**Kick-off memo: five-axis teaching arm**

Technical colleges want a large bench-top robotic arm on which students can program real pick-and-place work. Their own technicians will look after it, using hand tools and plain workshop machines. We will build a five-axis jointed arm with a two-finger parallel gripper, 60 a year.

**Work**
- Payload 1 kg at any reach. Shoulder to fingertips at least 800 mm.
- With the hand pointing straight down, it picks from the bench top anywhere from 350 to 600 mm from the turning axis.
- Base turns 300°. The hand pitches 100° each way at any roll, and rolls 300°.
- Base, shoulder and elbow reach 20°/s, the wrist 50°/s.
- Gripper opens 60 mm and presses with 20 N. It keeps its grip without current.
- Returns to a taught point within 2 mm at full reach.

**Safety**
- On a stop command the arm holds its pose with the load.
- If the supply fails, the arm must not fall freely, loaded or empty.
- The joint motors run hot and must be covered.

**Place and connections**
- College benches have four M6 inserts on a 288 × 316 mm rectangle. The base plate may be 360 × 400 mm at most.
- The turning body stays within 320 mm of its axis.
- One technician lifts it: 25 kg at most.
- The laboratory supply gives 24 V DC, 8 A; the arm may draw 120 W. The classroom controller has a 20-way ribbon of 2.0 mm pitch. Both stay outside the arm.
- Clean indoor rooms, 10 to 35 °C, four hours a day of intermittent moves.
- Drives are adjusted with ordinary keys, without dismantling the arm.

**Our means**
We are a general machine builder with milling, turning, grinding, gear cutting, sheet work, welding and assembly. Regular suppliers offer castings, forgings, extrusions, mouldings, formed plastics, printed parts, springs, circuit boards, coatings and standard drive components.

The designer's answer:

**1. Link lengths come from the bench top**

The shoulder pivot stands 407 mm above the bench and 31 mm behind the turning axis. Links of 455 and 273 mm and a 185 mm hand give 913 mm of reach. With the hand vertical and the elbow bent up to 120°, the fingertips cover the bench from about 300 to 660 mm.

**2. The joint motors stay off the arm**

The worst pose is straight out and level with 1 kg gripped. I estimate 3.1 kg for the upper arm, 1.0 kg for the forearm and 1.3 kg for the hand. The mass of each of the two links is taken at its middle. For the forearm that errs on the safe side, since its pulley sits at the elbow.

Motors at the joints would put 0.70 kg at the elbow and 0.92 kg at the wrist. That adds 0.70 × 9.81 × 0.455 + 0.92 × 9.81 × 0.728 = 9.7 N m at the shoulder. The shoulder would then also carry the moments of forearm and hand: 21.7 + 7.5 + 2.3 + 9.7 = 41.2 N m, against 29.6 N m from its drive.

So four steppers sit on the turret, and 1:1 belts run up the arm. Forearm and hand keep their angle to the bench when the shoulder moves, and each motor carries only its own link's moment.

| Joint | Needed | Ratio | Available running |
|---|---|---|---|
| Shoulder | 3.3 × 9.81 × 0.455 + 3.1 × 9.81 × 0.228 = 21.7 N m | 51.4 | 29.6 N m |
| Elbow | 2.3 × 9.81 × 0.273 + 1.0 × 9.81 × 0.137 = 7.5 N m | 30.9 | 17.8 N m |
| Pitch | load 1.7 + hand 0.6 = 2.3 N m | 19.3 | 2 × 5.1 N m |
| Roll | load 50 mm off centre, 0.5 N m | 19.3 | 2 × 5.1 N m |
| Base | about 2 kg m², so 3 rad/s² | 22.9 | 6.0 N m |

"Available" is half the stepper's holding torque, times the ratio, times 0.96 for the belts. Shoulder and elbow have 1.2 N m NEMA 23 motors; base and wrist have 0.55 N m.

Each of the four turret motors has a brake at its rear that closes without current. Shorted windings alone, with an estimated 0.3 N m of drag, would give about 15 N m at the shoulder, against 17 N m empty and 21.7 N m loaded, so even the empty arm might fall from full stretch. A 1 N m brake holds 51.4 N m at the shoulder, 30.9 N m at the elbow and 2 × 19.3 N m at the wrist.

A brake takes 10 W to open, but only 2.5 W at half voltage to stay open. The board opens them one after another with the arm at rest. All four then add 10 W to the 108 W that the rest draws at most, which makes 118 W. With their brakes, the shoulder and elbow motors stand 94 mm out from the turret plates, so the motor covers are 102 mm deep.

**3. Two belt stages for each arm motor**

The rear reduction spindle lies 155 mm from the shoulder pivot. A 6:1 spur pair at that distance needs a wheel of 2 × 155 × 6/7 = 266 mm. A 96-tooth HTD 5M belt wheel measures 153 mm on its pitch line.

- The shoulder belt is 25 mm wide and pulls 21.7 / 0.0764 = 284 N.
- A jockey on each large motor belt raises the mesh on the 14-tooth pulley from 4.7 to 6.1 teeth.
- The shoulder wheel is screwed and dowelled to the left upper plate. The dowel alone would bear on the plate with 21,700 / 18 / (6 × 2.6) = 77 MPa; 5052-H32 yields at about 190 MPa. The brake's full 51.4 N m would make it 183 MPa, so the share that the screws carry has to be worked out.
- Shoulder and elbow turn on flanged sintered bushes over 16 mm steel spindles. Slow, intermittent moves do not call for rolling bearings.

**4. A hollow base axis with one gear pair**

Nine leads must pass the turning axis, so the turret spindle has a 32 mm bore, and the gear under it a 26 mm one. Two 6810 bearings stand 73 mm apart; 31.5 N m of overturning loads each with about 430 N.

A second belt would have to be looped round the spindle and tensioned. A 96-tooth gear of module 1.5 is screwed on from below instead. Its 18-tooth pinion runs at fixed centres of 85.5 mm, both bored in one 8 mm deck. The price is 0.08 mm of backlash, or 0.08 × 882 / 72 = 1.0 mm at full reach.

Two screw heads overlap by 3.8 mm and stop the turret after 339°.

**5. Links as open pairs of plates**

Endless belts cannot be threaded into a closed tube without large openings. Two 3 mm plates with screwed 1.5 mm covers open from the side. The upper arm is 178 mm over its plates and the forearm 102 mm. This leaves 35 mm on each side of the elbow, and the right gap takes the 25 mm elbow belt.

Cross rods in slanted slots carry the tension rollers. Two turret cross bars end the shoulder's travel near 22° below and 107° above level.

**6. A differential wrist and a screw gripper**

A separate roll motor at the wrist would add 0.46 × 9.81 × 0.455 = 2.1 N m at the shoulder. Three mitre gears let both wrist motors on the turret share pitch and roll.

The gripper's small gear motor does ride on the hand, behind the wrist, because a pull cable would be disturbed by every joint. It turns an M6 screw through the hollow roll shaft. The screw's 3.4° lead angle locks without current. A brass crosshead swings two parallelograms. At 350 N of thrust the pads press with 175 × 8.8 / 56 = 27 N when closed, and harder when open.

**7. Leads and sockets**

- The driver board lies in the base behind a screwed hatch. Supply and ribbon sockets are in the rear wall.
- The turret loom is clipped below the axis, with a free loop for the twist.
- The gripper lead passes the elbow in a slack bow. From the forearm connector a free loop follows pitch and roll.
- Each stepper has a reed switch for homing.

**8. Making 60 a year**

- Flange, deck, pan, turret plates, links and gripper sheets: laser-cut 5052, folded where needed. Bends have room for their radii; bearing holes are reamed or bored afterwards.
- Base box: folded shell with two welded end walls, then powder coat.
- Wheels, pulleys, sleeves, housing and spindles: turned. Belt grooves are drilled and their tips milled. Pinion and base gear are hobbed.
- Carrier, palm, guides and crosshead: milled from block.
- Motor covers: ABS formed over a raised tool, with 3° draft and 6 mm radii.
- Rollers and forearm idlers: turned acetal.
- Bought: motors, motor pulleys, belts, mitre gears, bushes, bearings, switches, connectors and fasteners.

**9. Assembly and service**

1. Fix the board to the flange. Build the hand on its carrier.
2. Lay the left turret plate down with its motors, and stand the spindles in it.
3. Stack sleeves, wheels, links and wrist from the right, looping on each belt while the spindle ends are open. Pick the wrist shims.
4. Close the link covers and the right turret plate. Add pan and turret spindle.
5. Build the deck with housing and legs, and lower the box over it. Insert the turret; fit gear, pinion and base motor from below.
6. Screw the base to the flange, tension the belts, plug in the leads, then fit hatch and motor covers.

Tension is set by cams, jockeys, slotted motors and link rods, all clamped with hex keys. Replacing an endless arm belt means opening the right side of the stack. Hand tools undo all screws and clips; pressed bushes and wheels need a workshop press.

**10. Check against the brief**

| Target | Verdict |
|---|---|
| 1 kg payload | Met by calculation; shoulder margin 1.36 |
| Reach 800 mm | Met: 907 mm with fingers fully open |
| Bench picking 350 to 600 mm | Met: about 300 to 660 mm |
| Base 300° | Met: 339° |
| Pitch 100° each way at any roll; roll 300° | Met: 112° and 360°. Pitch from 112° to 135° needs the hand edge-on |
| 20°/s and 50°/s | Set to 25 to 30 and 60°/s; torque at speed to be tested |
| 60 mm opening, 20 N, self-held | Opening met: 70 mm. 27 N and holding to be tested |
| Return within 2 mm | To be tested; base backlash alone takes 1.0 mm |
| Hold on stop | Coils stay live; to be tested loaded |
| No free fall on supply loss | Met by calculation: the shoulder brake holds 51.4 N m against 21.7 N m; to be tested, see section 11 |
| Joint motors covered | Met, brakes included |
| Bench holes, 360 × 400 mm plate | Met: 324 × 352 mm |
| Body within 320 mm | Met: about 301 mm, at the motor covers |
| 25 kg | Specified 22 kg; piece estimate 21.7 kg; to be weighed with guards |
| 24 V, 8 A; 20-way ribbon | Sockets provided; 118 W by estimate with the brakes held open, to be tested |
| Room and duty | Bush wear to be tested, and motor and board temperatures in their closed housings at 35 °C |
| Adjustment with keys | Met; motor covers and hatch come off first for the turret and base belts |
| 60 a year | Processes suit it; not costed |

Still open:
- The steppers run in open loop, so a lost step shows only at the next homing. The arm must be jogged to its park pose first, because the wrist wheels pass their switches more than once. The torque in hand at speed has to be worked out; if it is short, the joints need stronger motors or lower speeds.
- Elbow, pitch and roll have no mechanical stop; the controller keeps their ranges, but not after a lost step. All three need stops, which are not in the model yet.

**11. Bare belts and a brake test hold up release**

- Before release, the brakes must be tested by cutting the supply at full stretch, loaded and empty. Until they have passed, the load must be put down and the arm parked before switching off.
- The turret is open between its plates, so fingers can reach moving belts. The notched link covers also leave belts bare at the elbow, and belts and mitre gears at the wrist. Safe belts are a need that the arm still misses. Before release, it needs screwed-on guards, some of them moving with the links, that keep fingers off the belts and gears in every pose. Their shapes, their fixings and their gaps to the swinging arm have to be worked out, within the 25 kg. The model still lacks these guards.

design.py (build123d, millimetres) builds the pieces and their assembly, and ends with product, the parts list, where each made piece names the folder of its shop programs. Its other words: bodies: what moves as one, the first standing still; joins: how the copies of a body hold; joints: a tree, each at 0 in the pose drawn; after: joints that move first; flexible: thin and springy; stops: copies that meet at the end of a range; loops: pins that close a linkage; couples: gears, screws, belts and cables; cables: drawn only; order: each copy with the way it comes from, and how far; show: about six seconds of the product at work; stands: false if it is held, hung or bolted down; mounted: what a wall, door or bench holds; along: threaded on before the wire is fixed; yearly: how many are made in a year; spec: the ratings, loads, sizes and flows of such a product; drives: what moves each axis; tools: tool points with their payload. Part 1 of 4:

FILE: design.py
"""A belt-driven five-axis teaching arm with a parallel gripper."""
import functools
import math
from typing import NamedTuple

from build123d import *


# ---- Axes. Side views have x forward, y up and z across, toward the arm's right.
BASE_TURN = 44
PIVOT = (-31, 407)
UPPER_L, FORE_L, TIP_L = 455, 273, 185
UPPER_RISE, FORE_RISE, HAND_RISE = 47, -24, -70
FINGER_SWING = 22
SHOULDER_LOW, SHOULDER_HIGH = -22, 107  # between the two cross bars
ELBOW_BEND, PITCH_BEND, ROLL_TURN = 120, 135, 180

# ---- Stock and fits
THIN, PLATE, THICK = 1.5, 3, 6
PLATE_BEND = 4
PLAY, SHAFT_FIT, PRESS, REAM_FIT = 0.2, 0.05, 0.045, 0.02
END_FLOAT = 0.05  # of whatever sets the mesh of the mitre gears
LEAD_IN = 0.5
EDGE_BREAK = 0.3  # on the cut edges of the large sheet pieces
PITCH = {3: 0.5, 4: 0.7, 5: 0.8, 6: 1}  # ISO 261
CLEAR = {3: 3.4, 4: 4.5, 5: 5.5, 6: 6.6}  # ISO 273
CLINCH = {4: (5.4, 7.9), 5: (6.4, 8.7)}  # shank, body
SOCKET_HEAD = {3: (5.5, 2.5), 4: (7, 3), 5: (8.5, 4), 6: (10, 5)}  # ISO 4762: head, key
BUTTON_HEAD = {3: (5.7, 1.65, 2), 4: (7.6, 2.2, 2.5), 5: (9.5, 2.75, 3), 6: (10.5, 3.3, 4)}  # ISO 7380: head, height, key
SINK_D, WASHER_D, WASHER_T = 11.2, 12, 1.6  # ISO 10642 M5, ISO 7089 M6
HEAD_BORE, HEAD_DEPTH = 7.5, 4.2

# ---- Base
BOX_X, BOX_Y, BOX_TOP, BOX_SLOPE, BOX_BEND = 254, 268, 253, 60, 5
BOX_SHIFT = 55
BOX_REAR = BOX_SHIFT - BOX_Y / 2
FLANGE_X, FLANGE_Y, FLANGE_R = 324, 352, 22
BENCH_X, BENCH_Y, BENCH_D = 288, 316, 7
SLOT_X, SLOT_Z, SLOT_L, SLOT_H = 77, 24, 28, 7
INLET_DEPTH = 10
SUPPLY_MOUTH, RIBBON_MOUTH, RIBBON_KEY = (25, 4.5), (24, 4.5), 3.6  # for an 8-pole plug of 3.0 pitch, and a 2 x 10 ribbon plug of 2.0 pitch, 23.3 x 4.2
HATCH_W, HATCH_H, HATCH_Z, HATCH_LAP, HATCH_PITCH = 180, 120, 84, 14, 100  # the opening in the front wall
BOX_SCREW_Y, BOX_SCREW_Z = (-53, 44), 59
PLUG_HOLE, PLUG_D, PLUG_H = 50, 56, 2.5
DECK_Z, DECK_T, DECK_REAR, DECK_FRONT = 182, 8, -66, 135  # its underside
DECK_TOP = DECK_Z + DECK_T
DECK_WINDOW, DECK_WINDOW_AT = (40, 58), (74, 94)
CHASSIS_X = BOX_X - 2 * THIN - 3 * PLAY
FOOT_W = 18
WINDOW, WINDOW_Z = (150, 80), 118  # in each leg
FOOT_SCREW_Y, FOOT_SCREW_IN = (-46, 115), 9
BEARING_BORE, BEARING_D, BEARING_W, BEARING_FIT = 50, 65, 7, 0.02  # 6810, in an N6 bore and on a g6 seat
HOUSING_D, HOUSING_SPIGOT, HOUSING_BORE, HOUSING_FLANGE, HOUSING_FLANGE_T, HOUSING_PCD = 80, 76, 61, 102, 8, 91
HOUSING_LOW, HOUSING_HIGH = 176, 256
COLUMN_BORE, COLUMN_SHOULDER, COLUMN_FLANGE, COLUMN_FLANGE_T, PAN_PCD, PAN_PILOT = 32, 54, 112, 10, 96, 40
MODULE, GEAR_TEETH, PINION_TEETH, BACKLASH = 1.5, 96, 18, 0.04  # the last comes off each gear
GEAR_W, GEAR_HUB_H, GEAR_BORE, GEAR_PCD, GEAR_THREAD, PINION_W = 11, 2, 26, 41, 10, 15
PINION_Y = MODULE * (GEAR_TEETH + PINION_TEETH) / 2
STOP_R, STOP_TURN = 55, 270
GEAR_MAGNET_R, DECK_SWITCH_R, DECK_CLIP_AT = 62, 65, (72, -42)  # switch and lead lie outside the moving stop's circle
MOTOR_PLATE_Z, MOTOR_PLATE = 139, (96, 116, 129)  # width, length, middle
SMALL_SPAN = 68.6  # between the centres of a 255 mm belt
BASE_MOTOR = (0, PINION_Y + SMALL_SPAN)
PILLARS, PILLAR_FLATS, PILLAR_THREAD = [(-40, 120), (40, 120)], 7, 10
PILLAR_L, AXLE_SEAT = DECK_Z - PLATE - MOTOR_PLATE_Z, 4
BOARD_X, BOARD_REAR, BOARD_FRONT, BOARD_T, BOARD_AT, BOARD_LIFT = 194, -55, 65, 1.6, 110, 10  # just behind the hatch
BOARD_HOLES = [(x, y) for x in (-91, 0, 91) for y in (-28, 49)]
MOTOR_PLUGS = [(x, 59) for x in (-70, -42, -14, 14, 42)]  # elbow, shoulder, right wrist, left wrist, base
SWITCH_PLUGS = [(x, -44) for x in (-28, -14, 0, 14, 28)]
GRIP_PLUG = (72, 38)


class PClip(NamedTuple):
    bore: float
    reach: float  # from the leads' middle to the screw
    hole: float
    width: float
    band: float


LEAD_P_CLIP, LOOM_P_CLIP = PClip(10, 13, 4.4, 10, 1.2), PClip(16, 16, 5.3, 12, 1.4)

# ---- Turret
TURRET_IN, PAN_Z = 108, 272
TURRET_OUT = TURRET_IN + PLATE
COVER_FRONT, COVER_REAR, COVER_LOW, COVER_EAVE, COVER_APEX = 50, -246, 266, 404, (-40, 495)
COVER_RIM = [(COVER_FRONT, COVER_LOW), (COVER_FRONT, COVER_EAVE), COVER_APEX, (COVER_REAR, COVER_EAVE), (COVER_REAR, COVER_LOW)]
COVER_DEPTH, COVER_SKIRT, COVER_BEVEL, COVER_ROUND, COVER_WALL, COVER_DRAFT = 102, 69, 29, 6, 2.5, 3
TAB_W, TAB_H, TAB_HOLE, TAB_Z, TAB_X = 22, 13, 6, 336, -142
PLATE_INSET, PLATE_CORNER = 2.9, 6
PAN_FRONT, PAN_REAR, PAN_W = 47, -243, 207
PAN_SCREW_X, PAN_SCREW_Z = (25, -98, -221), 94
CROSS_BARS = [(36, 314), (-108, 449)]
PLATE_HOLES, PLATE_HOLE_D = [(-207, 386), (-90, 435)], 10
BAR_D, BAR_THREAD = 12, 16
REAR_SPINDLE, FRONT_SPINDLE = (-170, 339), (-77.5, 312)
ARM_MOTOR, WRIST_MOTOR = (-76, 382), (FRONT_SPINDLE[0] + SMALL_SPAN, FRONT_SPINDLE[1])
ADJUST = 4  # travel in the slots that tension the belts
CAM_R, CAM_LEVER, CAM_LEVER_W, CAM_STOP_D = 12, 22, 8, 7.1  # an eccentric at each end of the two belt spindles
JOCKEY, JOCKEY_D, JOCKEY_POST_D, JOCKEY_HEAD, JOCKEY_TONGUE, JOCKEY_THREAD = (-112, 382), 22, 14, 18, 8, 10  # on the slack side of an arm motor's belt
JOCKEY_WASHER = (5.3, 15, 1)  # ISO 7093 M5
NUT_BAR_W = 9
GROMMET, GROMMET_HOLE, GROMMET_BORE, GROMMET_D = (-122, 289), 14, 11, 18
P_CLIP_AT = (-92, 67)
MAGNET_R, MAGNET_D, MAGNET_T = 46, 6, 3
SWITCH_L, SWITCH_W, SWITCH_T, SWITCH_EAR, SWITCH_HOLES, SWITCH_GAP = 23, 8, 6, 7, 15, 2
BRACKET_W, BRACKET_FOOT, BRACKET_HOLES = 24, 14, 12

# ---- Motors: NEMA 23
NEMA_SIDE, NEMA_PITCH, NEMA_PILOT, NEMA_SHAFT, NEMA_FLAT, NEMA_REACH, NEMA_EAR = 56.4, 47.14, 38.1, 6.35, 5.85, 21, 5
ARM_MOTOR_L, SMALL_MOTOR_L = 56, 41
BRAKE_D, BRAKE_L = 48, 38  # at the rear of each turret motor


class ToothForm(NamedTuple):
    pitch: float
    land: float  # from the pitch line in to the pulley's rim
    back: float  # from the pitch line out to the belt's back
    groove: float  # diameter of the round groove
    sunk: float  # the groove's middle under the rim
    tip: float  # radius that flares the groove into the rim
    tooth: tuple  # the belt's: radius, height, root radius


# ---- Belt drives, ISO 13050 H3M and H5M
HTD3 = ToothForm(3, 0.38, 0.85, 1.9, 0.25, 0.25, (0.87, 1.17, 0.25))
HTD5 = ToothForm(5, 0.57, 1.17, 3.1, 0.5, 0.5, (1.49, 2.06, 0.43))
MOTOR_TEETH, LARGE_TEETH, SMALL_TEETH = 14, 120, 60
SLEEVE_TEETH = {"shoulder": 16, "elbow": 20, "wrist": 16}
SHOULDER_TEETH, WHEEL_TEETH, ELBOW_TEETH, WRIST_TEETH, FORE_IDLER_TEETH = 96, 72, 40, 32, 14
NARROW, MIDDLE, WIDE = 9, 15, 25
FIRST_W, LARGE_W, SHOULDER_W, WHEEL_W, RIM_RISE = 11, 16, 27, 16, 3.5
PULLEY_START, PULLEY_HUB, PULLEY_FLANGE = 2, 6, 17
FIRST_FROM_MOTOR = PULLEY_START + PULLEY_HUB + 1 + FIRST_W / 2
FIRST_Z = TURRET_OUT - FIRST_FROM_MOTOR
SEAT_Z = FIRST_Z - FIRST_W / 2
LARGE_Z = SEAT_Z + LARGE_W / 2
SLEEVE_D, SLEEVE_SEAT, SLEEVE_FLANGE, SLEEVE_NOSE, SEAT_GRIP = 23, 20, 35, 18, 0.06
LINER = (12, 14, 12, 20, 1)  # flanged composite bush: bore, outside, length, flange, its thickness
BUSH = (16, 20, 8, 24, 2)  # flanged sintered bush, likewise
SPINDLE_D, BUSH_D, BUSH_T = BUSH[0], BUSH[1], BUSH[4]
SLEEVE_END = TURRET_IN - PLAY - LINER[4]
SPIGOT_D, BOLT_PCD = 25, 36  # a bush's flange passes the spigot's hole with room to spare
SPINDLE_END, SPINDLE_END_L = 12, 4.5
DOWEL, DOWEL_D, DOWEL_L = (BOLT_PCD / 2, 0), 6, 20
WHEEL_WEB = 7
SHOULDER_POCKET, SHOULDER_WINDOWS = (25, 67), (48, 36)  # radii of the ring pocket; radius and diameter of the windows
WHEEL_POCKET, WHEEL_WINDOWS = (24, 50), (37, 22)
LARGE_POCKET, LARGE_WINDOWS = (16, 50), (34, 28)
WRIST_PULLEY_L, ELBOW_PULLEY_L, PULLEY_RIM, ELBOW_HEAD_DEPTH = 12.7, 30.8, 2, 6
WRIST_WHEEL_Z = PLAY / 2 + BUSH_T + WHEEL_W
WRIST_BELT_Z = WRIST_WHEEL_Z + (WRIST_PULLEY_L - PULLEY_RIM) / 2
BOSS_D, BOSS_L, SPACER_D = 46, 9, 21
LONG_SPACER, SHORT_SPACER, SHIM_T = 23.6, 7.6, 2

# ---- Links
UPPER_OUT, UPPER_R = 89, (56, 46)
FORE_OUT, FORE_R = 51, (43, 30)
UPPER_IN, FORE_IN = UPPER_OUT - PLATE, FORE_OUT - PLATE
ELBOW_BELT_Z = FORE_OUT + ELBOW_PULLEY_L / 2
UPPER_SCREWS, FORE_SCREWS, SCREW_EDGE = (107, 228, 349), (60, 211), 8.5
UPPER_WEB, UPPER_NOTCH, FINGER_WRAP = (97, 355), 110, 88
FORE_STRIP, FORE_WEB, FORE_NOTCH, FORE_SLOT = (8, 245), (78, 130), 72, 62
HEM, EAR_W, EAR_H = 4.5, 20, 12.5
UPPER_RODS, FORE_RODS = [(100, -17, -60), (361, 16, 120)], [(106, 14, 120), (117, -21, 120)]  # place, direction of the slot
ROD_SLOT = 12
ROD_D, ROD_THREAD, TAKE_UP, ROLLER_HUB, ROD_TUBE_D = 10, 12, 2, 16, 14
# The first upper rod is set for the elbow belt; then the second, which that belt passes clear, for the matched pair of wrist belts
ELBOW_ROLLER, UPPER_ROLLER, FORE_ROLLER = (49, 6, 6), (38, 10, 10), (42, 27, 4)  # diameter, and the length of each hub
HUB_D, HUB_T, HUB_RECESS = 30, 4.5, 2
IDLER_FROM, IDLER_TO = LONG_SPACER / 2 + PLAY + BUSH_T, FORE_IN - 2 * BUSH_T - PLAY
CONNECTOR_X, CONNECTOR = 115, (20, 16, 26)
LEAD_CLIP_X, LEAD_CLIP_D, LEAD_CLIP_PAD = (150, 320), 4.6, 1.2
LEAD_BOW = 33  # radius of the gripper lead's slack round the elbow spindle

# ---- Wrist and hand. Distances along the hand count from the wrist axis.
MITRE_TEETH, MITRE_FACE, MITRE_BACK, MITRE_BODY, MITRE_NOSE = 32, 8, 30, 44, 19.5  # module 1.5
HAND_ROLL = 1.5 * 360 / MITRE_TEETH
FORE_BELT_Z = MITRE_BACK + (WRIST_PULLEY_L - PULLEY_RIM) / 2
CARRIER_HALF, CARRIER_REAR, CARRIER_T, PIVOT_SEAT = 17.3, -22, 28, 2
PIVOT_SHIM = 0.5  # DIN 988, picked from 0.15 to 0.85 under each pivot's head to leave the end float at any width of the forearm
PIVOT_END, PIVOT_HEAD, PIVOT_HEAD_T, PIVOT_SINK = FORE_OUT + BUSH_T + END_FLOAT + PIVOT_SHIM, 19, 1.5, 5.5
RELIEF_D, RELIEF_W = 15.6, 1  # under a pivot's head, so that its shim lies flat
DISC_D, DISC_FROM, PALM_AT, PALM_T, PALM_PILOT, PALM_SCREW = 60, 37, 48, 7, 16, 25.5
ROLL_END = -34
THRUST_BUSH = (8, 10, 7.5, 15, 1)
MESH_SHIM, SHIM_D = 0.25, 22  # DIN 988, picked behind each mitre gear to leave the end float
CIRCLIP_T, CIRCLIP_GROOVE, CIRCLIP_SLOT = 1, 15.2, 1.1  # DIN 471 16 x 1
MOUNT_D, MOUNT_L, MOUNT_PCD, MOUNT_SINK, MOUNT_SCREW_AT = 34, 24, 26, 8, 4
MOUNT_AT = CARRIER_REAR - BUSH_T - END_FLOAT - MESH_SHIM - CIRCLIP_T
DIMPLE_D, DIMPLE_FLOOR = 4.1, 7  # seats of the mount's set screws in the roll shaft
THRUST_DISC_D, THRUST_DISC_T = 48, 4
GRIP_MOTOR_AT = MOUNT_AT - MOUNT_L - THRUST_DISC_T
GEARHEAD_D, GEARHEAD_L, CAN_D, CAN_L, CAP_W, CAP_L, GRIP_SHAFT, GRIP_SHAFT_L = 32, 26, 30, 34, 34, 17, 6, 14
COUPLING_D, COUPLING_HEAD, COUPLING_JOURNAL, COUPLING_SCREW_AT = 14, 13, 12, 7
COUPLING_AT = ROLL_END - THRUST_BUSH[4]
LEAD_L, LEAD_END = 110, 77
HAND_W, HAND_GAP, HAND_SHEET, HAND_END, HAND_CORNER = 84, 33, 2, 110, 12
PLATE_SCREW, POST_AT, POST_D = 34, 99, 6
INNER_PIVOT, OUTER_PIVOT, PIVOT_AT, LINK_L = 14, 34, 82, 56
PIN_D, EYE_R, LINK_W, LEVER = 4, 4.5, 32.4, (10, 19)
LINK_BACK = EYE_R + 2 * HAND_SHEET
FINGER_L, FINGER_TIP, PAD_L, PAD_T, OPENING = 51, 9, 30, 2, 70
NUT_W, NUT_H, NUT_T, NUT_GUIDE, NUT_SLOT_FROM = 58, 12, 12, 8, 12.5
GUIDE_W, GUIDE_L, GUIDE_T, GUIDE_GROOVE = 21, 22, 6, 4
GUIDE_SCREW_AT = 65
CLIP_GROOVE, CLIP_D, CLIP_T = 3.2, 7, 0.6  # DIN 6799

LOW = (Align.CENTER, Align.CENTER, Align.MIN)
HIGH = (Align.CENTER, Align.CENTER, Align.MAX)
FLIP = Rot(180, 0, 0)


def polar(radius, degrees):
    return radius * math.cos(math.radians(degrees)), radius * math.sin(math.radians(degrees))


def ring(diameter, count=4, start=45):
    return [polar(diameter / 2, start + k * 360 / count) for k in range(count)]


def heading(a, b):
    return math.degrees(math.atan2(b[1] - a[1], b[0] - a[0]))


def rim_radius(form, teeth):
    return form.pitch * teeth / (2 * math.pi) - form.land


def section(points, broken=()):
    """Half section of a turned piece from (radius, z) corners; those numbered in broken get a lead-in chamfer."""
    with BuildSketch() as half:
        Polygon(*points, align=None)
        if broken:
            chamfer([v for v in half.vertices() if any(math.dist((v.X, v.Y), points[k]) < 1e-6 for k in broken)], LEAD_IN)
    return Plane.XZ * half.sketch


def blind_thread(size, depth):
    """A tapped hole down from z = 0 at each current location, with the tap drill's run-out and point."""
    core, floor = (size - PITCH[size]) / 2, depth + 3 * PITCH[size]
    with BuildPart(mode=Mode.PRIVATE) as tool:
        revolve(section([(0, 0), (0, -floor - 0.6 * core), (core, -floor), (core, -depth), (size / 2, -depth), (size / 2, 0)]), Axis.Z)
    return tool.part


def tip_angle(form, teeth):
    """From a groove's middle to the centre of the tip radius beside it, in degrees."""
    rim = rim_radius(form, teeth)
    groove, tip, between = rim - form.sunk, rim - form.tip, form.groove / 2 + form.tip
    return math.degrees(math.acos((groove ** 2 + tip ** 2 - between ** 2) / (2 * groove * tip)))


def pulley_outline(form, teeth):
    rim, beside, edges = rim_radius(form, teeth), tip_angle(form, teeth), []
    for k in range(teeth):
        middle, step = k * 360 / teeth, 360 / teeth
        groove, flanks = Vector(polar(rim - form.sunk, middle)), []
        for angle in (middle - beside, middle + beside):
            tip = Vector(polar(rim - form.tip, angle))
            outward, inward = tip.normalized(), (groove - tip).normalized()
            edges.append(Edge.make_three_point_arc(*[tip + toward * form.tip for toward in (outward, (outward + inward).normalized(), inward)]))
            flanks.append(tip + inward * form.tip)
        edges.append(Edge.make_three_point_arc(flanks[0], polar(rim - form.sunk - form.groove / 2, middle), flanks[1]))
        edges.append(Edge.make_three_point_arc(*[polar(rim, middle + angle) for angle in (beside, step / 2, step - beside)]))
    return Wire(edges)


def cut_teeth(form, teeth, z0, z1):
    """Takes away all that lies outside the teeth between two heights."""
    waste = Face(Wire.make_circle(rim_radius(form, teeth) + 2 * RIM_RISE), [pulley_outline(form, teeth)])
    extrude(Pos(0, 0, z0) * waste, amount=z1 - z0, dir=(0, 0, 1), mode=Mode.SUBTRACT)


# ---- Sheet metal
class Fold(NamedTuple):
    """A bend that starts at (x, y) on its web and leads off toward a heading; the leaf beyond it is drawn with y outward."""
    x: float
    y: float
    toward: float
    width: float
    angle: float
    radius: float
    leaf: Sketch = None
    folds: tuple = ()

    def start(self):
        return Pos(self.x, self.y) * Rot(0, 0, self.toward - 90)

    def axis_height(self, t):
        return t + self.radius if self.angle > 0 else -self.radius

    def end(self, t):
        return self.start() * Pos(0, 0, self.axis_height(t)) * Rot(self.angle, 0, 0) * Pos(0, 0, -self.axis_height(t))


def leaf(width, height, corner=0):
    with BuildSketch() as outline:
        Rectangle(width, height, align=(Align.CENTER, Align.MIN))
        if corner:
            fillet(outline.vertices().group_by(Axis.Y)[-1], corner)
    return outline.sketch


def folded(web, folds, t):
    with BuildPart() as sheet:
        extrude(web, amount=t, dir=(0, 0, 1))
        for fold in folds:
            edge = Plane.XZ * Pos(0, t / 2) * Face.make_rect(fold.width, t)
            bend = Solid.revolve(edge, abs(fold.angle), Axis((0, 0, fold.axis_height(t)), (math.copysign(1, fold.angle), 0, 0)))
            add(fold.start() * bend)
            if fold.leaf:
                add(fold.end(t) * folded(fold.leaf, fold.folds, t))
    return sheet.part


def cut_edges(sheet, t):
    """Both rims of a sheet piece's outline and slots, without its round holes."""
    across = lambda edge: math.isclose(edge.length, t, abs_tol=1e-6)
    walls = [face for face in sheet.faces() if len(face.edges().filter_by(across)) > 1]
    return [edge for face in walls for edge in face.edges() if not across(edge)]


def pierce(places, diameter, t):
    """Holes through a sheet of thickness t, each up from z = 0 of its place."""
    with Locations(*places):
        Cylinder(diameter / 2, t, align=LOW, mode=Mode.SUBTRACT)


def spots(points, z=0):
    return [Pos(x, y, z) for x, y in points]


# ---- Base
DECK_X = CHASSIS_X - 2 * (PLATE + PLATE_BEND)
FOOT_SCREWS = [(side * (DECK_X / 2 - FOOT_SCREW_IN), y) for side in (-1, 1) for y in FOOT_SCREW_Y]
BOARD_SCREWS = [(x, y + BOARD_AT) for x, y in BOARD_HOLES]
LOOM_SCREW = (LOOM_P_CLIP.reach, 0)
DECK_MID, DECK_L = (DECK_REAR + DECK_FRONT) / 2, DECK_FRONT - DECK_REAR
DECK_SWITCH_HOLES = [(DECK_SWITCH_R + SWITCH_EAR, y) for y in (-SWITCH_HOLES / 2, SWITCH_HOLES / 2)]


def flange_outline():
    with BuildSketch() as outline:
        with Locations((0, BOX_SHIFT)):
            RectangleRounded(FLANGE_X, FLANGE_Y, FLANGE_R)
            with GridLocations(BENCH_X, BENCH_Y, 2, 2):
                Circle(BENCH_D / 2, mode=Mode.SUBTRACT)
    return outline.sketch


def make_flange():
    with BuildPart() as flange:
        extrude(flange_outline(), amount=THICK)
        chamfer(cut_edges(flange, THICK), EDGE_BREAK)
        pierce(spots(BOARD_SCREWS), 3, THICK)
        pierce(spots([LOOM_SCREW]), 5, THICK)
        with Locations(*[place * FLIP for place in spots(FOOT_SCREWS)]):
            CounterSinkHole(CLEAR[5] / 2, SINK_D / 2, THICK, 90)
    return flange.part


def deck_outline():
    with BuildSketch() as outline:
        with Locations((0, DECK_MID)):
            RectangleRounded(DECK_X, DECK_L, 6)
        with Locations(*[(side * DECK_WINDOW_AT[0], DECK_WINDOW_AT[1]) for side in (-1, 1)]):
            RectangleRounded(*DECK_WINDOW, 10, mode=Mode.SUBTRACT)
    return outline.sketch


def make_deck():
    """The seats of the bearing housing and the pinion's axle set the centres of the base gears."""
    with BuildPart() as deck:
        extrude(deck_outline(), amount=DECK_T)
        pierce([Pos(0, 0)], HOUSING_SPIGOT, DECK_T)
        pierce([Pos(0, PINION_Y)], BAR_D, AXLE_SEAT)
        for points, size in (([(0, PINION_Y)], 6), (FOOT_SCREWS, 5), (PILLARS, 4)):
            pierce(spots(points), CLEAR[size], DECK_T)
        for points, size in (([(STOP_R, 0)], 6), (ring(HOUSING_PCD), 5), (DECK_SWITCH_HOLES, 3)):
            pierce(spots(points), size, DECK_T)
    return deck.part


def leg_blank():
    low, high = THICK + PLATE + PLATE_BEND, DECK_Z - PLATE - PLATE_BEND
    with BuildSketch() as web:
        with Locations((0, low)):
            add(leaf(DECK_L, high - low))
        with Locations((0, WINDOW_Z)):
            RectangleRounded(*WINDOW, 15, mode=Mode.SUBTRACT)
    return web.sketch, [Fold(0, y, toward, DECK_L, -90, PLATE_BEND, leaf(DECK_L, FOOT_W, 4)) for y, toward in ((low, 270), (high, 90))]


LEG_HOLES = spots([(side * (y - DECK_MID), BOX_SCREW_Z) for side in (1, -1) for y in BOX_SCREW_Y])  # a pair for each side that it may stand on
LEG_FOOT_HOLES = [fold.end(PLATE) * Pos(y - DECK_MID, FOOT_SCREW_IN) for fold in leg_blank()[1] for y in FOOT_SCREW_Y]


def make_leg():
    with BuildPart() as leg:
        add(folded(*leg_blank(), PLATE))
        pierce(LEG_HOLES, CLINCH[4][0], PLATE)
        pierce(LEG_FOOT_HOLES, CLINCH[5][0], PLATE)
    return leg.part


def box_screw_places(x):
    """On the two upright sides of the box, z outward."""
    return [Pos(side * x, y, BOX_SCREW_Z) * Rot(0, side * 90, 0) for side in (-1, 1) for y in BOX_SCREW_Y]


def shell_blank():
    setback = (BOX_BEND + THIN) * math.tan(math.radians(45 / 2))
    half, slope, wall = BOX_X / 2 - BOX_SLOPE - setback, BOX_SLOPE * math.sqrt(2) - 2 * setback, BOX_TOP - BOX_SLOPE - THICK - setback
    with BuildSketch() as top:
        with Locations((0, BOX_SHIFT)):
            Rectangle(2 * half, BOX_Y)
        Circle(HOUSING_D / 2 + 1, mode=Mode.SUBTRACT)
        with Locations((0, PINION_Y)):
            Circle(PLUG_HOLE / 2, mode=Mode.SUBTRACT)
    folds = []
    for side, toward in ((1, 0), (-1, 180)):
        with BuildSketch() as side_wall:
            Rectangle(BOX_Y, wall, align=(Align.CENTER, Align.MIN))
            with Locations(*[(side * (BOX_SHIFT - y), wall + THICK - BOX_SCREW_Z) for y in BOX_SCREW_Y]):
                Circle(CLEAR[5] / 2, mode=Mode.SUBTRACT)
        folds.append(Fold(side * half, BOX_SHIFT, toward, BOX_Y, -45, BOX_BEND, leaf(BOX_Y, slope), (Fold(0, slope, 90, BOX_Y, -45, BOX_BEND, side_wall.sketch),)))
    return top.sketch, folds


def make_base_shell():
    with BuildPart() as shell:
        add(folded(*shell_blank(), THIN))
        chamfer(cut_edges(shell, THIN), EDGE_BREAK)
    return shell.part


HATCH_SCREWS = [(x * (HATCH_W + HATCH_LAP) / 2, HATCH_Z + y * HATCH_PITCH / 2) for x in (-1, 1) for y in (-1, 1)]


def wall_outline(slots):
    half, top, slope = BOX_X / 2 - THIN, BOX_TOP - THIN, BOX_SLOPE - THIN * (2 - math.sqrt(2))
    with BuildSketch() as wall:
        Polygon((half, THICK), (half, top - slope), (half - slope, top), (slope - half, top), (-half, top - slope), (-half, THICK), align=None)
        fillet([v for v in wall.vertices() if v.Y > THICK + 1], BOX_BEND)
        if slots:
            with Locations((-SLOT_X, SLOT_Z), (SLOT_X, SLOT_Z)):
                RectangleRounded(SLOT_L, SLOT_H, 1.5, mode=Mode.SUBTRACT)
        else:
            with Locations((0, HATCH_Z)):
                RectangleRounded(HATCH_W, HATCH_H, 10, mode=Mode.SUBTRACT)
    return wall.sketch


def make_front_wall():
    with BuildPart() as wall:
        extrude(wall_outline(False), amount=THIN)
        pierce(spots(HATCH_SCREWS), CLINCH[4][0], THIN)
    return wall.part


def hatch_outline():
    with BuildSketch() as outline:
        with Locations((0, HATCH_Z)):
            RectangleRounded(HATCH_W + 2 * HATCH_LAP, HATCH_H + 2 * HATCH_LAP, 10)
        with Locations(*HATCH_SCREWS):
            Circle(CLEAR[4] / 2, mode=Mode.SUBTRACT)
    return outline.sketch


def make_hatch():  # gives a hand the board's plugs, fuse and trimmers, and the base motor's screws
    with BuildPart() as hatch:
        extrude(hatch_outline(), amount=THIN)
    return hatch.part


def make_rear_wall():
    with BuildPart() as wall:
        extrude(wall_outline(True), amount=THIN)
    return wall.part


HOUSING_L, HOUSING_SEAT = HOUSING_HIGH - HOUSING_LOW, DECK_TOP - HOUSING_LOW


def make_bearing_housing():
    seat, spigot, bore, top = (BEARING_D - BEARING_FIT) / 2, (HOUSING_SPIGOT - REAM_FIT) / 2, HOUSING_BORE / 2, HOUSING_SEAT + HOUSING_FLANGE_T
    with BuildPart() as housing:
        revolve(section([(seat, 0), (spigot, 0), (spigot, HOUSING_SEAT), (HOUSING_FLANGE / 2, HOUSING_SEAT), (HOUSING_FLANGE / 2, top),
                         (HOUSING_D / 2, top), (HOUSING_D / 2, HOUSING_L), (seat, HOUSING_L), (seat, HOUSING_L - BEARING_W), (bore, HOUSING_L - BEARING_W),
                         (bore, BEARING_W), (seat, BEARING_W)], (0, 1, 3, 4, 6, 7)), Axis.Z)
        pierce(spots(ring(HOUSING_PCD), HOUSING_SEAT), CLEAR[5], HOUSING_FLANGE_T)
    return housing.part


COLUMN_LOW = HOUSING_LOW - PLAY  # end float, so that the gear cannot jam the bearings
COLUMN_TOP, COLUMN_SEAT = PAN_Z - COLUMN_LOW, HOUSING_HIGH - COLUMN_LOW
PAN_BOLTS = [polar(PAN_PCD / 2, angle) for angle in (45, 115, -115, -45)]  # uneven, to clock the pan and clear the cross bar


def make_turret_spindle():
    seat, bore, under = (BEARING_BORE - BEARING_FIT) / 2, COLUMN_BORE / 2, COLUMN_TOP - COLUMN_FLANGE_T
    with BuildPart() as spindle:
        revolve(section([(bore, 0), (seat, 0), (seat, COLUMN_SEAT), (COLUMN_SHOULDER / 2, COLUMN_SEAT), (COLUMN_SHOULDER / 2, under), (COLUMN_FLANGE / 2, under),
                         (COLUMN_FLANGE / 2, COLUMN_TOP), (PAN_PILOT / 2, COLUMN_TOP), (PAN_PILOT / 2, COLUMN_TOP + THICK), (bore, COLUMN_TOP + THICK)], (0, 1, 5, 6, 8, 9)), Axis.Z)
        pierce(spots(PAN_BOLTS, under), 5, COLUMN_FLANGE_T)
        with Locations(*[place * FLIP for place in spots(ring(GEAR_PCD))]):
            add(blind_thread(4, GEAR_THREAD), mode=Mode.SUBTRACT)
    return spindle.part


def half_tooth(teeth, radius):
    """Half the angle that an involute tooth of 20 degrees takes up at a radius."""
    involute = lambda a: math.tan(a) - a
    pitch, pressure = MODULE * teeth / 2, math.radians(20)
    return (math.pi * MODULE / 2 - BACKLASH) / (2 * pitch) + involute(pressure) - involute(math.acos(min(1, pitch * math.cos(pressure) / radius)))


def gear_outline(teeth):
    pitch = MODULE * teeth / 2
    root, tip = pitch - 1.25 * MODULE, pitch + MODULE
    start = max(root, pitch * math.cos(math.radians(20)))
    point = lambda k, radius, side: polar(radius, k * 360 / teeth + side * math.degrees(half_tooth(teeth, radius)))
    edges = []
    for k in range(teeth):
        for side in (-1, 1):
            edges.append(Edge.make_three_point_arc(*[point(k, radius, side) for radius in (start, pitch, tip)]))
            if start > root:
                edges.append(Edge.make_line(point(k, root, side), point(k, start, side)))
        edges.append(Edge.make_three_point_arc(point(k, tip, -1), point(k, tip, 0), point(k, tip, 1)))
        edges.append(Edge.make_three_point_arc(point(k, root, 1), point(k + 0.5, root, 0), point(k + 1, root, -1)))
    return Face(Wire(edges))


GEAR_TOP = GEAR_W + GEAR_HUB_H
GEAR_STOP, GEAR_MAGNET = polar(STOP_R, STOP_TURN), polar(GEAR_MAGNET_R, STOP_TURN + 180)


def make_base_gear():
    pilot = (COLUMN_BORE - SHAFT_FIT) / 2
    with BuildPart() as gear:
        extrude(gear_outline(GEAR_TEETH), amount=GEAR_W, dir=(0, 0, 1))
        revolve(section([(0, GEAR_W), (COLUMN_SHOULDER / 2, GEAR_W), (COLUMN_SHOULDER / 2, GEAR_TOP), (pilot, GEAR_TOP), (pilot, GEAR_TOP + PLATE), (0, GEAR_TOP + PLATE)], (4,)), Axis.Z)
        Hole(GEAR_BORE / 2)
        chamfer(gear.edges().filter_by(GeomType.CIRCLE).filter_by(lambda edge: edge.radius == GEAR_BORE / 2), LEAD_IN)
        pierce(spots(ring(GEAR_PCD)), CLEAR[4], GEAR_TOP)
        pierce(spots([GEAR_STOP]), 6, GEAR_W)
        pierce(spots([GEAR_MAGNET]), MAGNET_D + SHAFT_FIT, GEAR_W)
    return gear.part


PINION_L = PILLAR_L - 2 * (PLAY + LINER[4])
PINION_FROM = MOTOR_PLATE_Z + PLATE + PLAY + LINER[4]
PINION_SEAT = MOTOR_PLATE_Z + FIRST_FROM_MOTOR + FIRST_W / 2 - PINION_FROM
PINION_TEETH_FROM = PINION_SEAT + 2


def make_base_pinion():
    bore, seat, neck = LINER[1] / 2, (SLEEVE_SEAT + SEAT_GRIP) / 2, SLEEVE_D / 2
    with BuildPart() as pinion:
        revolve(section([(0, 0), (seat, 0), (seat, PINION_SEAT), (neck, PINION_SEAT), (neck, PINION_L), (0, PINION_L)], (1, 4)), Axis.Z)
        extrude(Pos(0, 0, PINION_TEETH_FROM) * gear_outline(PINION_TEETH), amount=PINION_W, dir=(0, 0, 1))
        Hole(bore)
        chamfer(pinion.edges().filter_by(GeomType.CIRCLE).filter_by(lambda edge: edge.radius == bore), LEAD_IN)
    return pinion.part


def tapped_bar(diameter, length, size, depth):
    with BuildPart() as bar:
        Cylinder(diameter / 2, length)
        chamfer(bar.edges().filter_by(GeomType.CIRCLE), LEAD_IN)
        with Locations(Pos(0, 0, length / 2), FLIP * Pos(0, 0, length / 2)):
            add(blind_thread(size, depth), mode=Mode.SUBTRACT)
    return bar.part


AXLE_L, AXLE_THREAD = PILLAR_L + AXLE_SEAT, 11


def make_pinion_axle():
    return tapped_bar(BAR_D - SHAFT_FIT, AXLE_L, 6, AXLE_THREAD)


def cut_motor_seat(place, toward):
    """NEMA 23 pilot and bolt square, slotted along the belt."""
    with Locations(place):
        SlotCenterToCenter(ADJUST, NEMA_PILOT + 2 * PLAY, rotation=toward, mode=Mode.SUBTRACT)
        with GridLocations(NEMA_PITCH, NEMA_PITCH, 2, 2):
            SlotCenterToCenter(ADJUST, CLEAR[4], rotation=toward, mode=Mode.SUBTRACT)


def motor_plate_outline():
    with BuildSketch() as outline:
        with Locations((0, MOTOR_PLATE[2])):
            RectangleRounded(*MOTOR_PLATE[:2], 6)
        cut_motor_seat(BASE_MOTOR, 90)
        for points, size in (([(0, PINION_Y)], 6), (PILLARS, 4)):
            with Locations(*points):
                Circle(CLEAR[size] / 2, mode=Mode.SUBTRACT)
    return outline.sketch


def make_motor_plate():
    with BuildPart() as plate:
        extrude(motor_plate_outline(), amount=PLATE)
    return plate.part


NUT_BAR_HOLES = [(-NEMA_PITCH / 2, 0), (NEMA_PITCH / 2, 0)]


def nut_bar_outline():
    with BuildSketch() as outline:
        RectangleRounded(NEMA_PITCH + NUT_BAR_W, NUT_BAR_W, 2)
    return outline.sketch


def make_nut_bar():  # slides with a small motor, so that one key sets its belt
    with BuildPart() as bar:
        extrude(nut_bar_outline(), amount=PLATE)
        pierce(spots(NUT_BAR_HOLES), 4, PLATE)
    return bar.part


def make_driver_board():
    with BuildPart() as board:
        with BuildSketch():
            with Locations((0, BOARD_REAR)):
                add(leaf(BOARD_X, BOARD_FRONT - BOARD_REAR))
            with Locations(*BOARD_HOLES):
                Circle(3.2 / 2, mode=Mode.SUBTRACT)
        extrude(amount=BOARD_T)
    return board.part


# ---- Turret
SWITCH_Y = PIVOT[1] - MAGNET_R
BRACKET_H = SWITCH_Y + SWITCH_W / 2 - PAN_Z - THICK
BRACKET_REACH = PLATE_BEND + BRACKET_FOOT / 2
SHOULDER_FACE = SHOULDER_W - UPPER_IN
SWITCHED_FACES = [(SHOULDER_FACE, 1), (FORE_OUT, 1), (WRIST_WHEEL_Z, 1), (-WRIST_WHEEL_Z, -1)]  # the wheels' magnet faces, and the way that they look
BRACKET_SCREWS = [(PIVOT[0] + x, face + way * (SWITCH_GAP + SWITCH_T - BRACKET_REACH)) for face, way in SWITCHED_FACES for x in (-BRACKET_HOLES / 2, BRACKET_HOLES / 2)]
PAN_SCREWS = [(x, side * PAN_SCREW_Z) for side in (1, -1) for x in PAN_SCREW_X]
P_CLIP_SCREWS = [(P_CLIP_AT[0], side * (P_CLIP_AT[1] - LEAD_P_CLIP.reach)) for side in (1, -1)]
seen_from_above = lambda points: [(-x, z) for x, z in points]


def pan_outline():
    with BuildSketch() as outline:
        with Locations((-(PAN_FRONT + PAN_REAR) / 2, 0)):
            RectangleRounded(PAN_FRONT - PAN_REAR, PAN_W, 3)
        Circle(PAN_PILOT / 2 + PLAY / 2, mode=Mode.SUBTRACT)
        with Locations(*PAN_BOLTS):
            Circle(CLEAR[5] / 2, mode=Mode.SUBTRACT)
    return outline.sketch


def make_pan():
    with BuildPart() as pan:
        extrude(pan_outline(), amount=THICK)
        pierce(spots(seen_from_above(PAN_SCREWS)), 5, THICK)
        pierce(spots(seen_from_above(BRACKET_SCREWS + P_CLIP_SCREWS)), 4, THICK)
    return pan.part


def inset(points, amounts):
    """A counter-clockwise polygon with each side moved inward by its amount."""
    lines = []
    for a, b, amount in zip(points, points[1:] + points[:1], amounts):
        nx, ny = polar(1, heading(a, b) - 90)
        lines.append((nx, ny, nx * a[0] + ny * a[1] - amount))
    return [((c * q - r * b) / (a * q - p * b), (a * r - p * c) / (a * q - p * b)) for (a, b, c), (p, q, r) in zip(lines[-1:] + lines, lines)]


def cover_tabs():
    edge = inset(COVER_RIM, [PLATE_INSET] * 5)
    slope = heading(edge[2], edge[3])
    places = [(edge[0][0], TAB_Z, 0), (TAB_X, edge[2][1] + (TAB_X - edge[2][0]) * math.tan(math.radians(slope)), slope - 90), (edge[3][0], TAB_Z, 180)]
    setback = PLATE + PLATE_BEND
    return [Fold(x - polar(setback, a)[0], y - polar(setback, a)[1], a, TAB_W, 90 + COVER_DRAFT, PLATE_BEND, leaf(TAB_W, TAB_H, 3)) for x, y, a in places]


TAB_HOLES = [tab.end(PLATE) * Pos(0, TAB_HOLE) for tab in cover_tabs()]
MOTOR_BOLTS = spots(ring(NEMA_PITCH * math.sqrt(2)))
ARM_MOTOR_HOLES = [Pos(*ARM_MOTOR) * place for place in MOTOR_BOLTS]
CAM_PLACES = [Pos(*place) * Rot(0, 0, heading(place, PIVOT)) for place in (REAR_SPINDLE, FRONT_SPINDLE)]  # x lies along the belts' pull
CAM_STOP = Pos(math.sqrt((CAM_R + CAM_STOP_D / 2) ** 2 - (ADJUST / 2) ** 2), 0)
CAM_STOP_HOLES = [place * CAM_STOP for place in CAM_PLACES]


def turret_plate_blank():
    foot_at, foot_l, foot_x = PAN_Z + PLATE_BEND, PAN_FRONT - PAN_REAR, (PAN_FRONT + PAN_REAR) / 2
    with BuildSketch() as plate:
        Polygon(*inset(COVER_RIM, [PLATE_INSET] * 4 + [foot_at - COVER_LOW]), align=None)
        fillet([v for v in plate.vertices() if v.Y > foot_at + 1], PLATE_CORNER)
        for tab in cover_tabs():
            with Locations(tab.start()):
                Rectangle(TAB_W + 2 * PLATE, 4 * PLATE, align=(Align.CENTER, Align.MIN), mode=Mode.SUBTRACT)
                with GridLocations(TAB_W + PLATE, 0, 2, 1):
                    SlotCenterToCenter(PLATE, PLATE, rotation=90, mode=Mode.SUBTRACT)
        with Locations(ARM_MOTOR):
            Circle(NEMA_PILOT / 2 + PLAY, mode=Mode.SUBTRACT)
        with Locations(JOCKEY):
            SlotCenterToCenter(JOCKEY_POST_D, JOCKEY_TONGUE + 2 * PLAY, rotation=90, mode=Mode.SUBTRACT)
        cut_motor_seat(WRIST_MOTOR, 0)
        with Locations(*CAM_PLACES):
            SlotCenterToCenter(ADJUST, CLEAR[6], mode=Mode.SUBTRACT)
        with Locations(*PLATE_HOLES):
            Circle(PLATE_HOLE_D / 2, mode=Mode.SUBTRACT)
        with Locations(*CROSS_BARS):
            Circle(CLEAR[6] / 2, mode=Mode.SUBTRACT)
        with Locations(GROMMET):
            Circle(GROMMET_HOLE / 2, mode=Mode.SUBTRACT)
    with BuildSketch() as foot:
        add(leaf(foot_l, FOOT_W, 4))
        with Locations(*[(foot_x - x, TURRET_IN - PLATE_BEND - PAN_SCREW_Z) for x in PAN_SCREW_X]):
            Circle(CLEAR[5] / 2, mode=Mode.SUBTRACT)
    return plate.sketch, cover_tabs() + [Fold(foot_x, foot_at, 270, foot_l, -90, PLATE_BEND, foot.sketch)]


@functools.cache
def make_right_turret_plate():
    with BuildPart() as plate:
        add(folded(*turret_plate_blank(), PLATE))
        pierce(spots([PIVOT]), SPINDLE_END, PLATE)
        pierce(TAB_HOLES + ARM_MOTOR_HOLES, CLINCH[4][0], PLATE)
        pierce(CAM_STOP_HOLES, CAM_STOP_D, PLATE)
    return plate.part


def make_left_turret_plate():
    right = make_right_turret_plate()
    with BuildPart() as plate:
        mirror(right, Plane.XY)
    return plate.part


def cover_body(wall, below=0):
    """The cover's faceted body, less a wall all round; below carries it on past the rim."""
    draft = math.tan(math.radians(COVER_DRAFT))
    bevel = (COVER_BEVEL - COVER_SKIRT * draft) / (COVER_DEPTH - COVER_SKIRT)
    with BuildPart() as body:
        with BuildSketch(Plane.XY.offset(-below)):
            Polygon(*inset(COVER_RIM, [-10] * 5), align=None)
        extrude(amount=COVER_DEPTH - wall + below)
        for k, (a, b) in enumerate(zip(COVER_RIM, COVER_RIM[1:] + COVER_RIM[:1])):
            out = Vector(*polar(1, heading(a, b) - 90))
            for lean, height in ((draft, 0), (bevel, COVER_SKIRT))[:1 if k == 4 else 2]:
                normal = (out + Vector(0, 0, lean)).normalized()
                split(bisect_by=Plane(Vector(*a, height) - out * height * draft - normal * wall, z_dir=normal), keep=Keep.BOTTOM)
        fillet([e for e in body.edges() if e.center().Z > 1 - below], COVER_ROUND - wall)
    return body.part


COVER_HOLES = [place * FLIP * Pos(0, 0, -1) for place in TAB_HOLES]


@functools.cache
def make_right_cover():
    with BuildPart() as cover:
        add(cover_body(0))
        add(cover_body(COVER_WALL, 1), mode=Mode.SUBTRACT)
        pierce(COVER_HOLES, CLEAR[5], 2 * COVER_WALL)
    return cover.part


def make_left_cover():
    right = make_right_cover()
    with BuildPart() as cover:
        mirror(right, Plane.XY)
    return cover.part


def bracket_blank():
    with BuildSketch() as foot:
        add(leaf(BRACKET_W, BRACKET_FOOT, 2))
    return leaf(BRACKET_W, BRACKET_H - PLATE - PLATE_BEND, 2), [Fold(0, 0, 270, BRACKET_W, -90, PLATE_BEND, foot.sketch)]


BRACKET_SWITCH = BRACKET_H - PLATE - PLATE_BEND - SWITCH_W / 2
BRACKET_SWITCH_HOLES = spots([(x, BRACKET_SWITCH - SWITCH_EAR) for x in (-SWITCH_HOLES / 2, SWITCH_HOLES / 2)])
BRACKET_FOOT_HOLES = [bracket_blank()[1][0].end(PLATE) * Pos(x, BRACKET_FOOT / 2) for x in (-BRACKET_HOLES / 2, BRACKET_HOLES / 2)]


def make_switch_bracket():
    with BuildPart() as bracket:
        add(folded(*bracket_blank(), PLATE))
        pierce(BRACKET_SWITCH_HOLES, 3, PLATE)
        pierce(BRACKET_FOOT_HOLES, CLEAR[4], PLATE)
    return bracket.part


def make_cross_bar():
    return tapped_bar(BAR_D - SHAFT_FIT, 2 * TURRET_IN, 6, BAR_THREAD)


def cam_outline():
    with BuildSketch() as outline:
        with Locations((0, ADJUST / 2)):
            Circle(CAM_R)
        SlotCenterPoint((-CAM_LEVER / 2, 0), (-CAM_LEVER, 0), CAM_LEVER_W)
        Circle(CLEAR[6] / 2, mode=Mode.SUBTRACT)
    return outline.sketch


def make_tension_cam():  # bears on its stop against the belt's pull, at 7 degrees or less, and is clamped by the bar's screw
    with BuildPart() as cam:
        extrude(cam_outline(), amount=PLATE)
    return cam.part


JOCKEY_L, JOCKEY_TONGUE_L = TURRET_IN - SEAT_Z, PLATE - 0.5


def jockey_post_blank():
    journal = (JOCKEY_POST_D - SHAFT_FIT) / 2
    with BuildPart() as post:
        revolve(section([(0, -JOCKEY_L - 1), (JOCKEY_HEAD / 2, -JOCKEY_L - 1), (JOCKEY_HEAD / 2, -JOCKEY_L), (journal, -JOCKEY_L), (journal, JOCKEY_TONGUE_L), (0, JOCKEY_TONGUE_L)], (4,)), Axis.Z)
    return post.part


def make_jockey_post():  # its tongue slides in the turret plate's slot
    with BuildPart() as post:
        add(jockey_post_blank())
        with GridLocations(JOCKEY_TONGUE + JOCKEY_POST_D, 0, 2, 1):
            Box(JOCKEY_POST_D, JOCKEY_POST_D, JOCKEY_TONGUE_L, align=LOW, mode=Mode.SUBTRACT)
        with Locations((0, 0, JOCKEY_TONGUE_L)):
            add(blind_thread(5, JOCKEY_THREAD), mode=Mode.SUBTRACT)
    return post.part


def make_jockey_roller():
    return collar(JOCKEY_POST_D + PLAY, JOCKEY_D, JOCKEY_L - 2 * PLAY)


def spindle_blank(half, diameter):
    """Its shoulders lie on the inner faces of two plates."""
    end, tip = (SPINDLE_END - SHAFT_FIT) / 2, half + SPINDLE_END_L
    with BuildPart() as blank:
        revolve(section([(0, -tip), (end, -tip), (end, -half), (diameter / 2, -half), (diameter / 2, half), (end, half), (end, tip), (0, tip)], (1, 3, 4, 6)), Axis.Z)
    return blank.part


def joint_spindle(half):
    with BuildPart() as spindle:
        add(spindle_blank(half, SPINDLE_D - SHAFT_FIT))
        with Locations(Pos(0, 0, half + SPINDLE_END_L), FLIP * Pos(0, 0, half + SPINDLE_END_L)):
            add(blind_thread(6, BAR_THREAD), mode=Mode.SUBTRACT)
    return spindle.part


def make_shoulder_spindle():
    return joint_spindle(TURRET_IN)


def make_elbow_spindle():
    return joint_spindle(UPPER_IN)


def make_hub():
    """Clamps a plate on the spindle's shoulder; the spindle's end stays clear of the recess's floor."""
    with BuildPart() as hub:
        revolve(section([(SPINDLE_END / 2, 0), (HUB_D / 2, 0), (HUB_D / 2, HUB_T - 1.5), (HUB_D / 2 - 1.5, HUB_T), (CLEAR[6] / 2, HUB_T), (CLEAR[6] / 2, HUB_RECESS), (SPINDLE_END / 2, HUB_RECESS)], (0,)), Axis.Z)
    return hub.part


# ---- Wheels, pulleys and sleeves
SLEEVES = {"shoulder": (-SHOULDER_FACE, SHOULDER_W), "elbow": (FORE_OUT - WHEEL_W, WHEEL_W), "wrist": (PLAY / 2 + LINER[4] + THIN, WHEEL_W)}  # where the teeth begin, their width


def sleeve_blank(kind):
    """From the toothed end: the nose for the flange ring, teeth, flange, body, and the knurled seat of the first-stage wheel."""
    start, width = SLEEVES[kind]
    length, seat_at, teeth_to = SLEEVE_END - start + THIN, SEAT_Z - start + THIN, THIN + width
    bore, nose, flange, seat = LINER[1] / 2, (SLEEVE_NOSE - SHAFT_FIT) / 2, SLEEVE_FLANGE / 2, (SLEEVE_SEAT + SEAT_GRIP) / 2
    body = [(flange, seat_at)] if seat_at - teeth_to < 10 else [(flange, teeth_to + PLATE), (SLEEVE_D / 2, teeth_to + PLATE), (SLEEVE_D / 2, seat_at)]
    with BuildPart() as blank:
        revolve(section([(bore, 0), (nose, 0), (nose, THIN), (flange, THIN), *body, (seat, seat_at), (seat, length), (bore, length)], (0, 1, -2, -1)), Axis.Z)
    return blank.part


def sleeve(kind):
    with BuildPart() as part:
        add(sleeve_blank(kind))
        cut_teeth(HTD5, SLEEVE_TEETH[kind], 0, THIN + SLEEVES[kind][1])
    return part.part


def make_shoulder_sleeve():
    return sleeve("shoulder")


def make_elbow_sleeve():
    return sleeve("elbow")


def make_wrist_sleeve():
    return sleeve("wrist")


def sleeve_flange_outline():
    with BuildSketch() as outline:
        Circle(SLEEVE_FLANGE / 2)
    return outline.sketch


def make_sleeve_flange():  # bonded on a sleeve's nose, and captive behind the flange of its pressed bush
    with BuildPart() as flange:
        extrude(sleeve_flange_outline(), amount=THIN)
        Hole(SLEEVE_NOSE / 2)
    return flange.part


TUBE_FROM, TUBE_TO = [side * (SLEEVES[kind][0] - THIN - LINER[4] - PLAY) for side, kind in ((-1, "shoulder"), (1, "elbow"))]
TUBE_D, TUBE_WALL = 16, 1.5


def make_spacer_tube():
    with BuildPart() as tube:
        Cylinder(TUBE_D / 2, TUBE_TO - TUBE_FROM, align=LOW)
        Hole(TUBE_D / 2 - TUBE_WALL)
    return tube.part


def blank_radius(form, teeth):
    return rim_radius(form, teeth) + RIM_RISE

def cut_ring_pocket(radii, z, depth):
    with BuildSketch(Plane.XY.offset(z), mode=Mode.PRIVATE) as pocket:
        Circle(radii[1])
        Circle(radii[0], mode=Mode.SUBTRACT)
    extrude(pocket.sketch, amount=depth, mode=Mode.SUBTRACT)


def first_wheel(teeth, width):
    outside = blank_radius(HTD3, teeth)
    with BuildPart() as wheel:
        revolve(section([(SLEEVE_SEAT / 2, 0), (outside, 0), (outside, width), (SLEEVE_SEAT / 2, width)], (0, 3)), Axis.Z)
        cut_teeth(HTD3, teeth, 0, width)
    return wheel.part


def make_large_wheel():
    with BuildPart() as wheel:
        add(first_wheel(LARGE_TEETH, LARGE_W))
        cut_ring_pocket(LARGE_POCKET, WHEEL_WEB, LARGE_W - WHEEL_WEB)
        pierce(spots(ring(2 * LARGE_WINDOWS[0], 6, 0)), LARGE_WINDOWS[1], LARGE_W)
    return wheel.part


def make_small_wheel():
    return first_wheel(SMALL_TEETH, FIRST_W)


DOWEL_PRESS, DOWEL_SLIP = DOWEL_D - REAM_FIT, DOWEL_D + 2 * REAM_FIT


def joint_wheel(teeth, width, pocket, windows, pocket_from, dowel):
    """Its seat face lies on z = 0, with a recess for the spigot of what is screwed and dowelled to it; the body lies below."""
    outside = blank_radius(HTD5, teeth)
    with BuildPart() as wheel:
        revolve(section([(BUSH_D / 2, -width), (outside, -width), (outside, 0), (SPIGOT_D / 2, 0), (SPIGOT_D / 2, -PLATE - PLAY), (BUSH_D / 2, -PLATE - PLAY)], (0, 3)), Axis.Z)
        cut_ring_pocket(pocket, pocket_from, width - WHEEL_WEB)
        pierce(spots(ring(2 * windows[0], 5, 0), -width), windows[1], width)
        pierce(spots(ring(BOLT_PCD), -width), 4, width)
        pierce(spots([DOWEL], -width), dowel, width)
        pierce(spots([(-MAGNET_R, 0)], -width), MAGNET_D + SHAFT_FIT, width)
        cut_teeth(HTD5, teeth, -width, 0)
    return wheel.part


def make_shoulder_wheel():
    return joint_wheel(SHOULDER_TEETH, SHOULDER_W, SHOULDER_POCKET, SHOULDER_WINDOWS, WHEEL_WEB - SHOULDER_W, DOWEL_PRESS)


def make_drive_wheel():
    return joint_wheel(WHEEL_TEETH, WHEEL_W, WHEEL_POCKET, WHEEL_WINDOWS, -WHEEL_W, DOWEL_SLIP)


def bolted_body(radius, length, head_depth, spigot_l=PLATE):
    """A body on a spigot, bored for bushes, with four counterbored holes; its seat face lies on z = 0."""
    spigot = (SPIGOT_D - SHAFT_FIT) / 2
    with BuildPart() as body:
        revolve(section([(BUSH_D / 2, -spigot_l), (spigot, -spigot_l), (spigot, 0), (radius, 0), (radius, length), (BUSH_D / 2, length)], (0, 1, -1)), Axis.Z)
        with Locations(*spots(ring(BOLT_PCD), length)):
            CounterBoreHole(CLEAR[4] / 2, HEAD_BORE / 2, head_depth, length)
    return body.part


def pulley_blank(teeth, length, head_depth):
    return bolted_body(blank_radius(HTD5, teeth), length, head_depth)


def make_wrist_pulley():
    with BuildPart() as pulley:
        add(pulley_blank(WRIST_TEETH, WRIST_PULLEY_L, HEAD_DEPTH))
        cut_teeth(HTD5, WRIST_TEETH, 0, WRIST_PULLEY_L - PULLEY_RIM)
    return pulley.part


def make_elbow_pulley():  # the wheel or plate that it sits on is its second flange
    with BuildPart() as pulley:
        add(pulley_blank(ELBOW_TEETH, ELBOW_PULLEY_L, ELBOW_HEAD_DEPTH))
        pierce(spots([DOWEL]), DOWEL_PRESS, ELBOW_PULLEY_L)
        cut_teeth(HTD5, ELBOW_TEETH, 0, ELBOW_PULLEY_L - PULLEY_RIM)
    return pulley.part


def make_boss():
    return bolted_body(BOSS_D / 2, BOSS_L, HEAD_DEPTH)


def make_wheel_boss():  # its spigot passes the plate and centres the shoulder wheel
    return bolted_body(BOSS_D / 2, BOSS_L, HEAD_DEPTH, 2 * PLATE)


IDLER_L = IDLER_TO - IDLER_FROM
IDLER_RIB = [(WRIST_BELT_Z + FORE_BELT_Z + side * THIN) / 2 - IDLER_FROM for side in (-1, 1)]  # the flange between its two belts


def idler_blank():
    outside = blank_radius(HTD5, WRIST_TEETH)
    with BuildPart() as blank:
        revolve(section([(BUSH_D / 2, 0), (outside, 0), (outside, IDLER_L), (BUSH_D / 2, IDLER_L)], (0, -1)), Axis.Z)
    return blank.part


def make_elbow_idler():
    with BuildPart() as idler:
        add(idler_blank())
        cut_teeth(HTD5, WRIST_TEETH, 0, IDLER_RIB[0])
        cut_teeth(HTD5, WRIST_TEETH, IDLER_RIB[1], IDLER_L)
    return idler.part


def collar(bore, outside, length):
    with BuildPart() as part:
        revolve(section([(bore / 2, 0), (outside / 2, 0), (outside / 2, length), (bore / 2, length)], range(4)), Axis.Z)
    return part.part


SPACER_BORE, ROLLER_BORE = SPINDLE_D + 0.25, ROD_D + PLAY


def make_long_spacer():
    return collar(SPACER_BORE, SPACER_D, LONG_SPACER)


def make_short_spacer():
    return collar(SPACER_BORE, SPACER_D, SHORT_SPACER)


UPPER_ROLLER_L, FORE_ROLLER_L = UPPER_IN / 2 - PLAY, FORE_IN - 2 * PLAY
ROD_TUBE_L = UPPER_ROLLER_L - 2 * PLAY


def roller(length, diameter, near, far):
    bore, hub = ROLLER_BORE / 2, ROLLER_HUB / 2
    with BuildPart() as part:
        revolve(section([(bore, 0), (hub, 0), (hub, near), (diameter / 2, near), (diameter / 2, length - far), (hub, length - far), (hub, length), (bore, length)], (0, -1)), Axis.Z)
    return part.part


def make_elbow_roller():
    return roller(UPPER_ROLLER_L, *ELBOW_ROLLER)


def make_upper_roller():
    return roller(UPPER_ROLLER_L, *UPPER_ROLLER)


def make_fore_roller():
    return roller(FORE_ROLLER_L, *FORE_ROLLER)


def fore_idler_blank():
    return roller(FORE_ROLLER_L, 2 * blank_radius(HTD5, FORE_IDLER_TEETH), *FORE_ROLLER[1:])


def make_fore_idler():  # runs inside the belt
    with BuildPart() as idler:
        add(fore_idler_blank())
        cut_teeth(HTD5, FORE_IDLER_TEETH, 0, FORE_ROLLER_L)
    return idler.part


def make_rod_tube():  # keeps the rollers under their belts
    with BuildPart() as tube:
        Cylinder(ROD_TUBE_D / 2, ROD_TUBE_L, align=LOW)
        Hole(ROD_TUBE_D / 2 - TUBE_WALL)
    return tube.part


def make_upper_rod():
    return tapped_bar(ROD_D, 2 * UPPER_IN, 5, ROD_THREAD)


def make_fore_rod():
    return tapped_bar(ROD_D, 2 * FORE_IN, 5, ROD_THREAD)


# ---- Links
def taper(length, radii):
    return math.degrees(math.asin((radii[0] - radii[1]) / length))


def edge_screws(length, radii, along):
    places = [(Rot(0, 0, -taper(length, radii)) * Pos(x, radii[0] - SCREW_EDGE)).position for x in along]
    return [(p.X, side * p.Y) for side in (1, -1) for p in places]
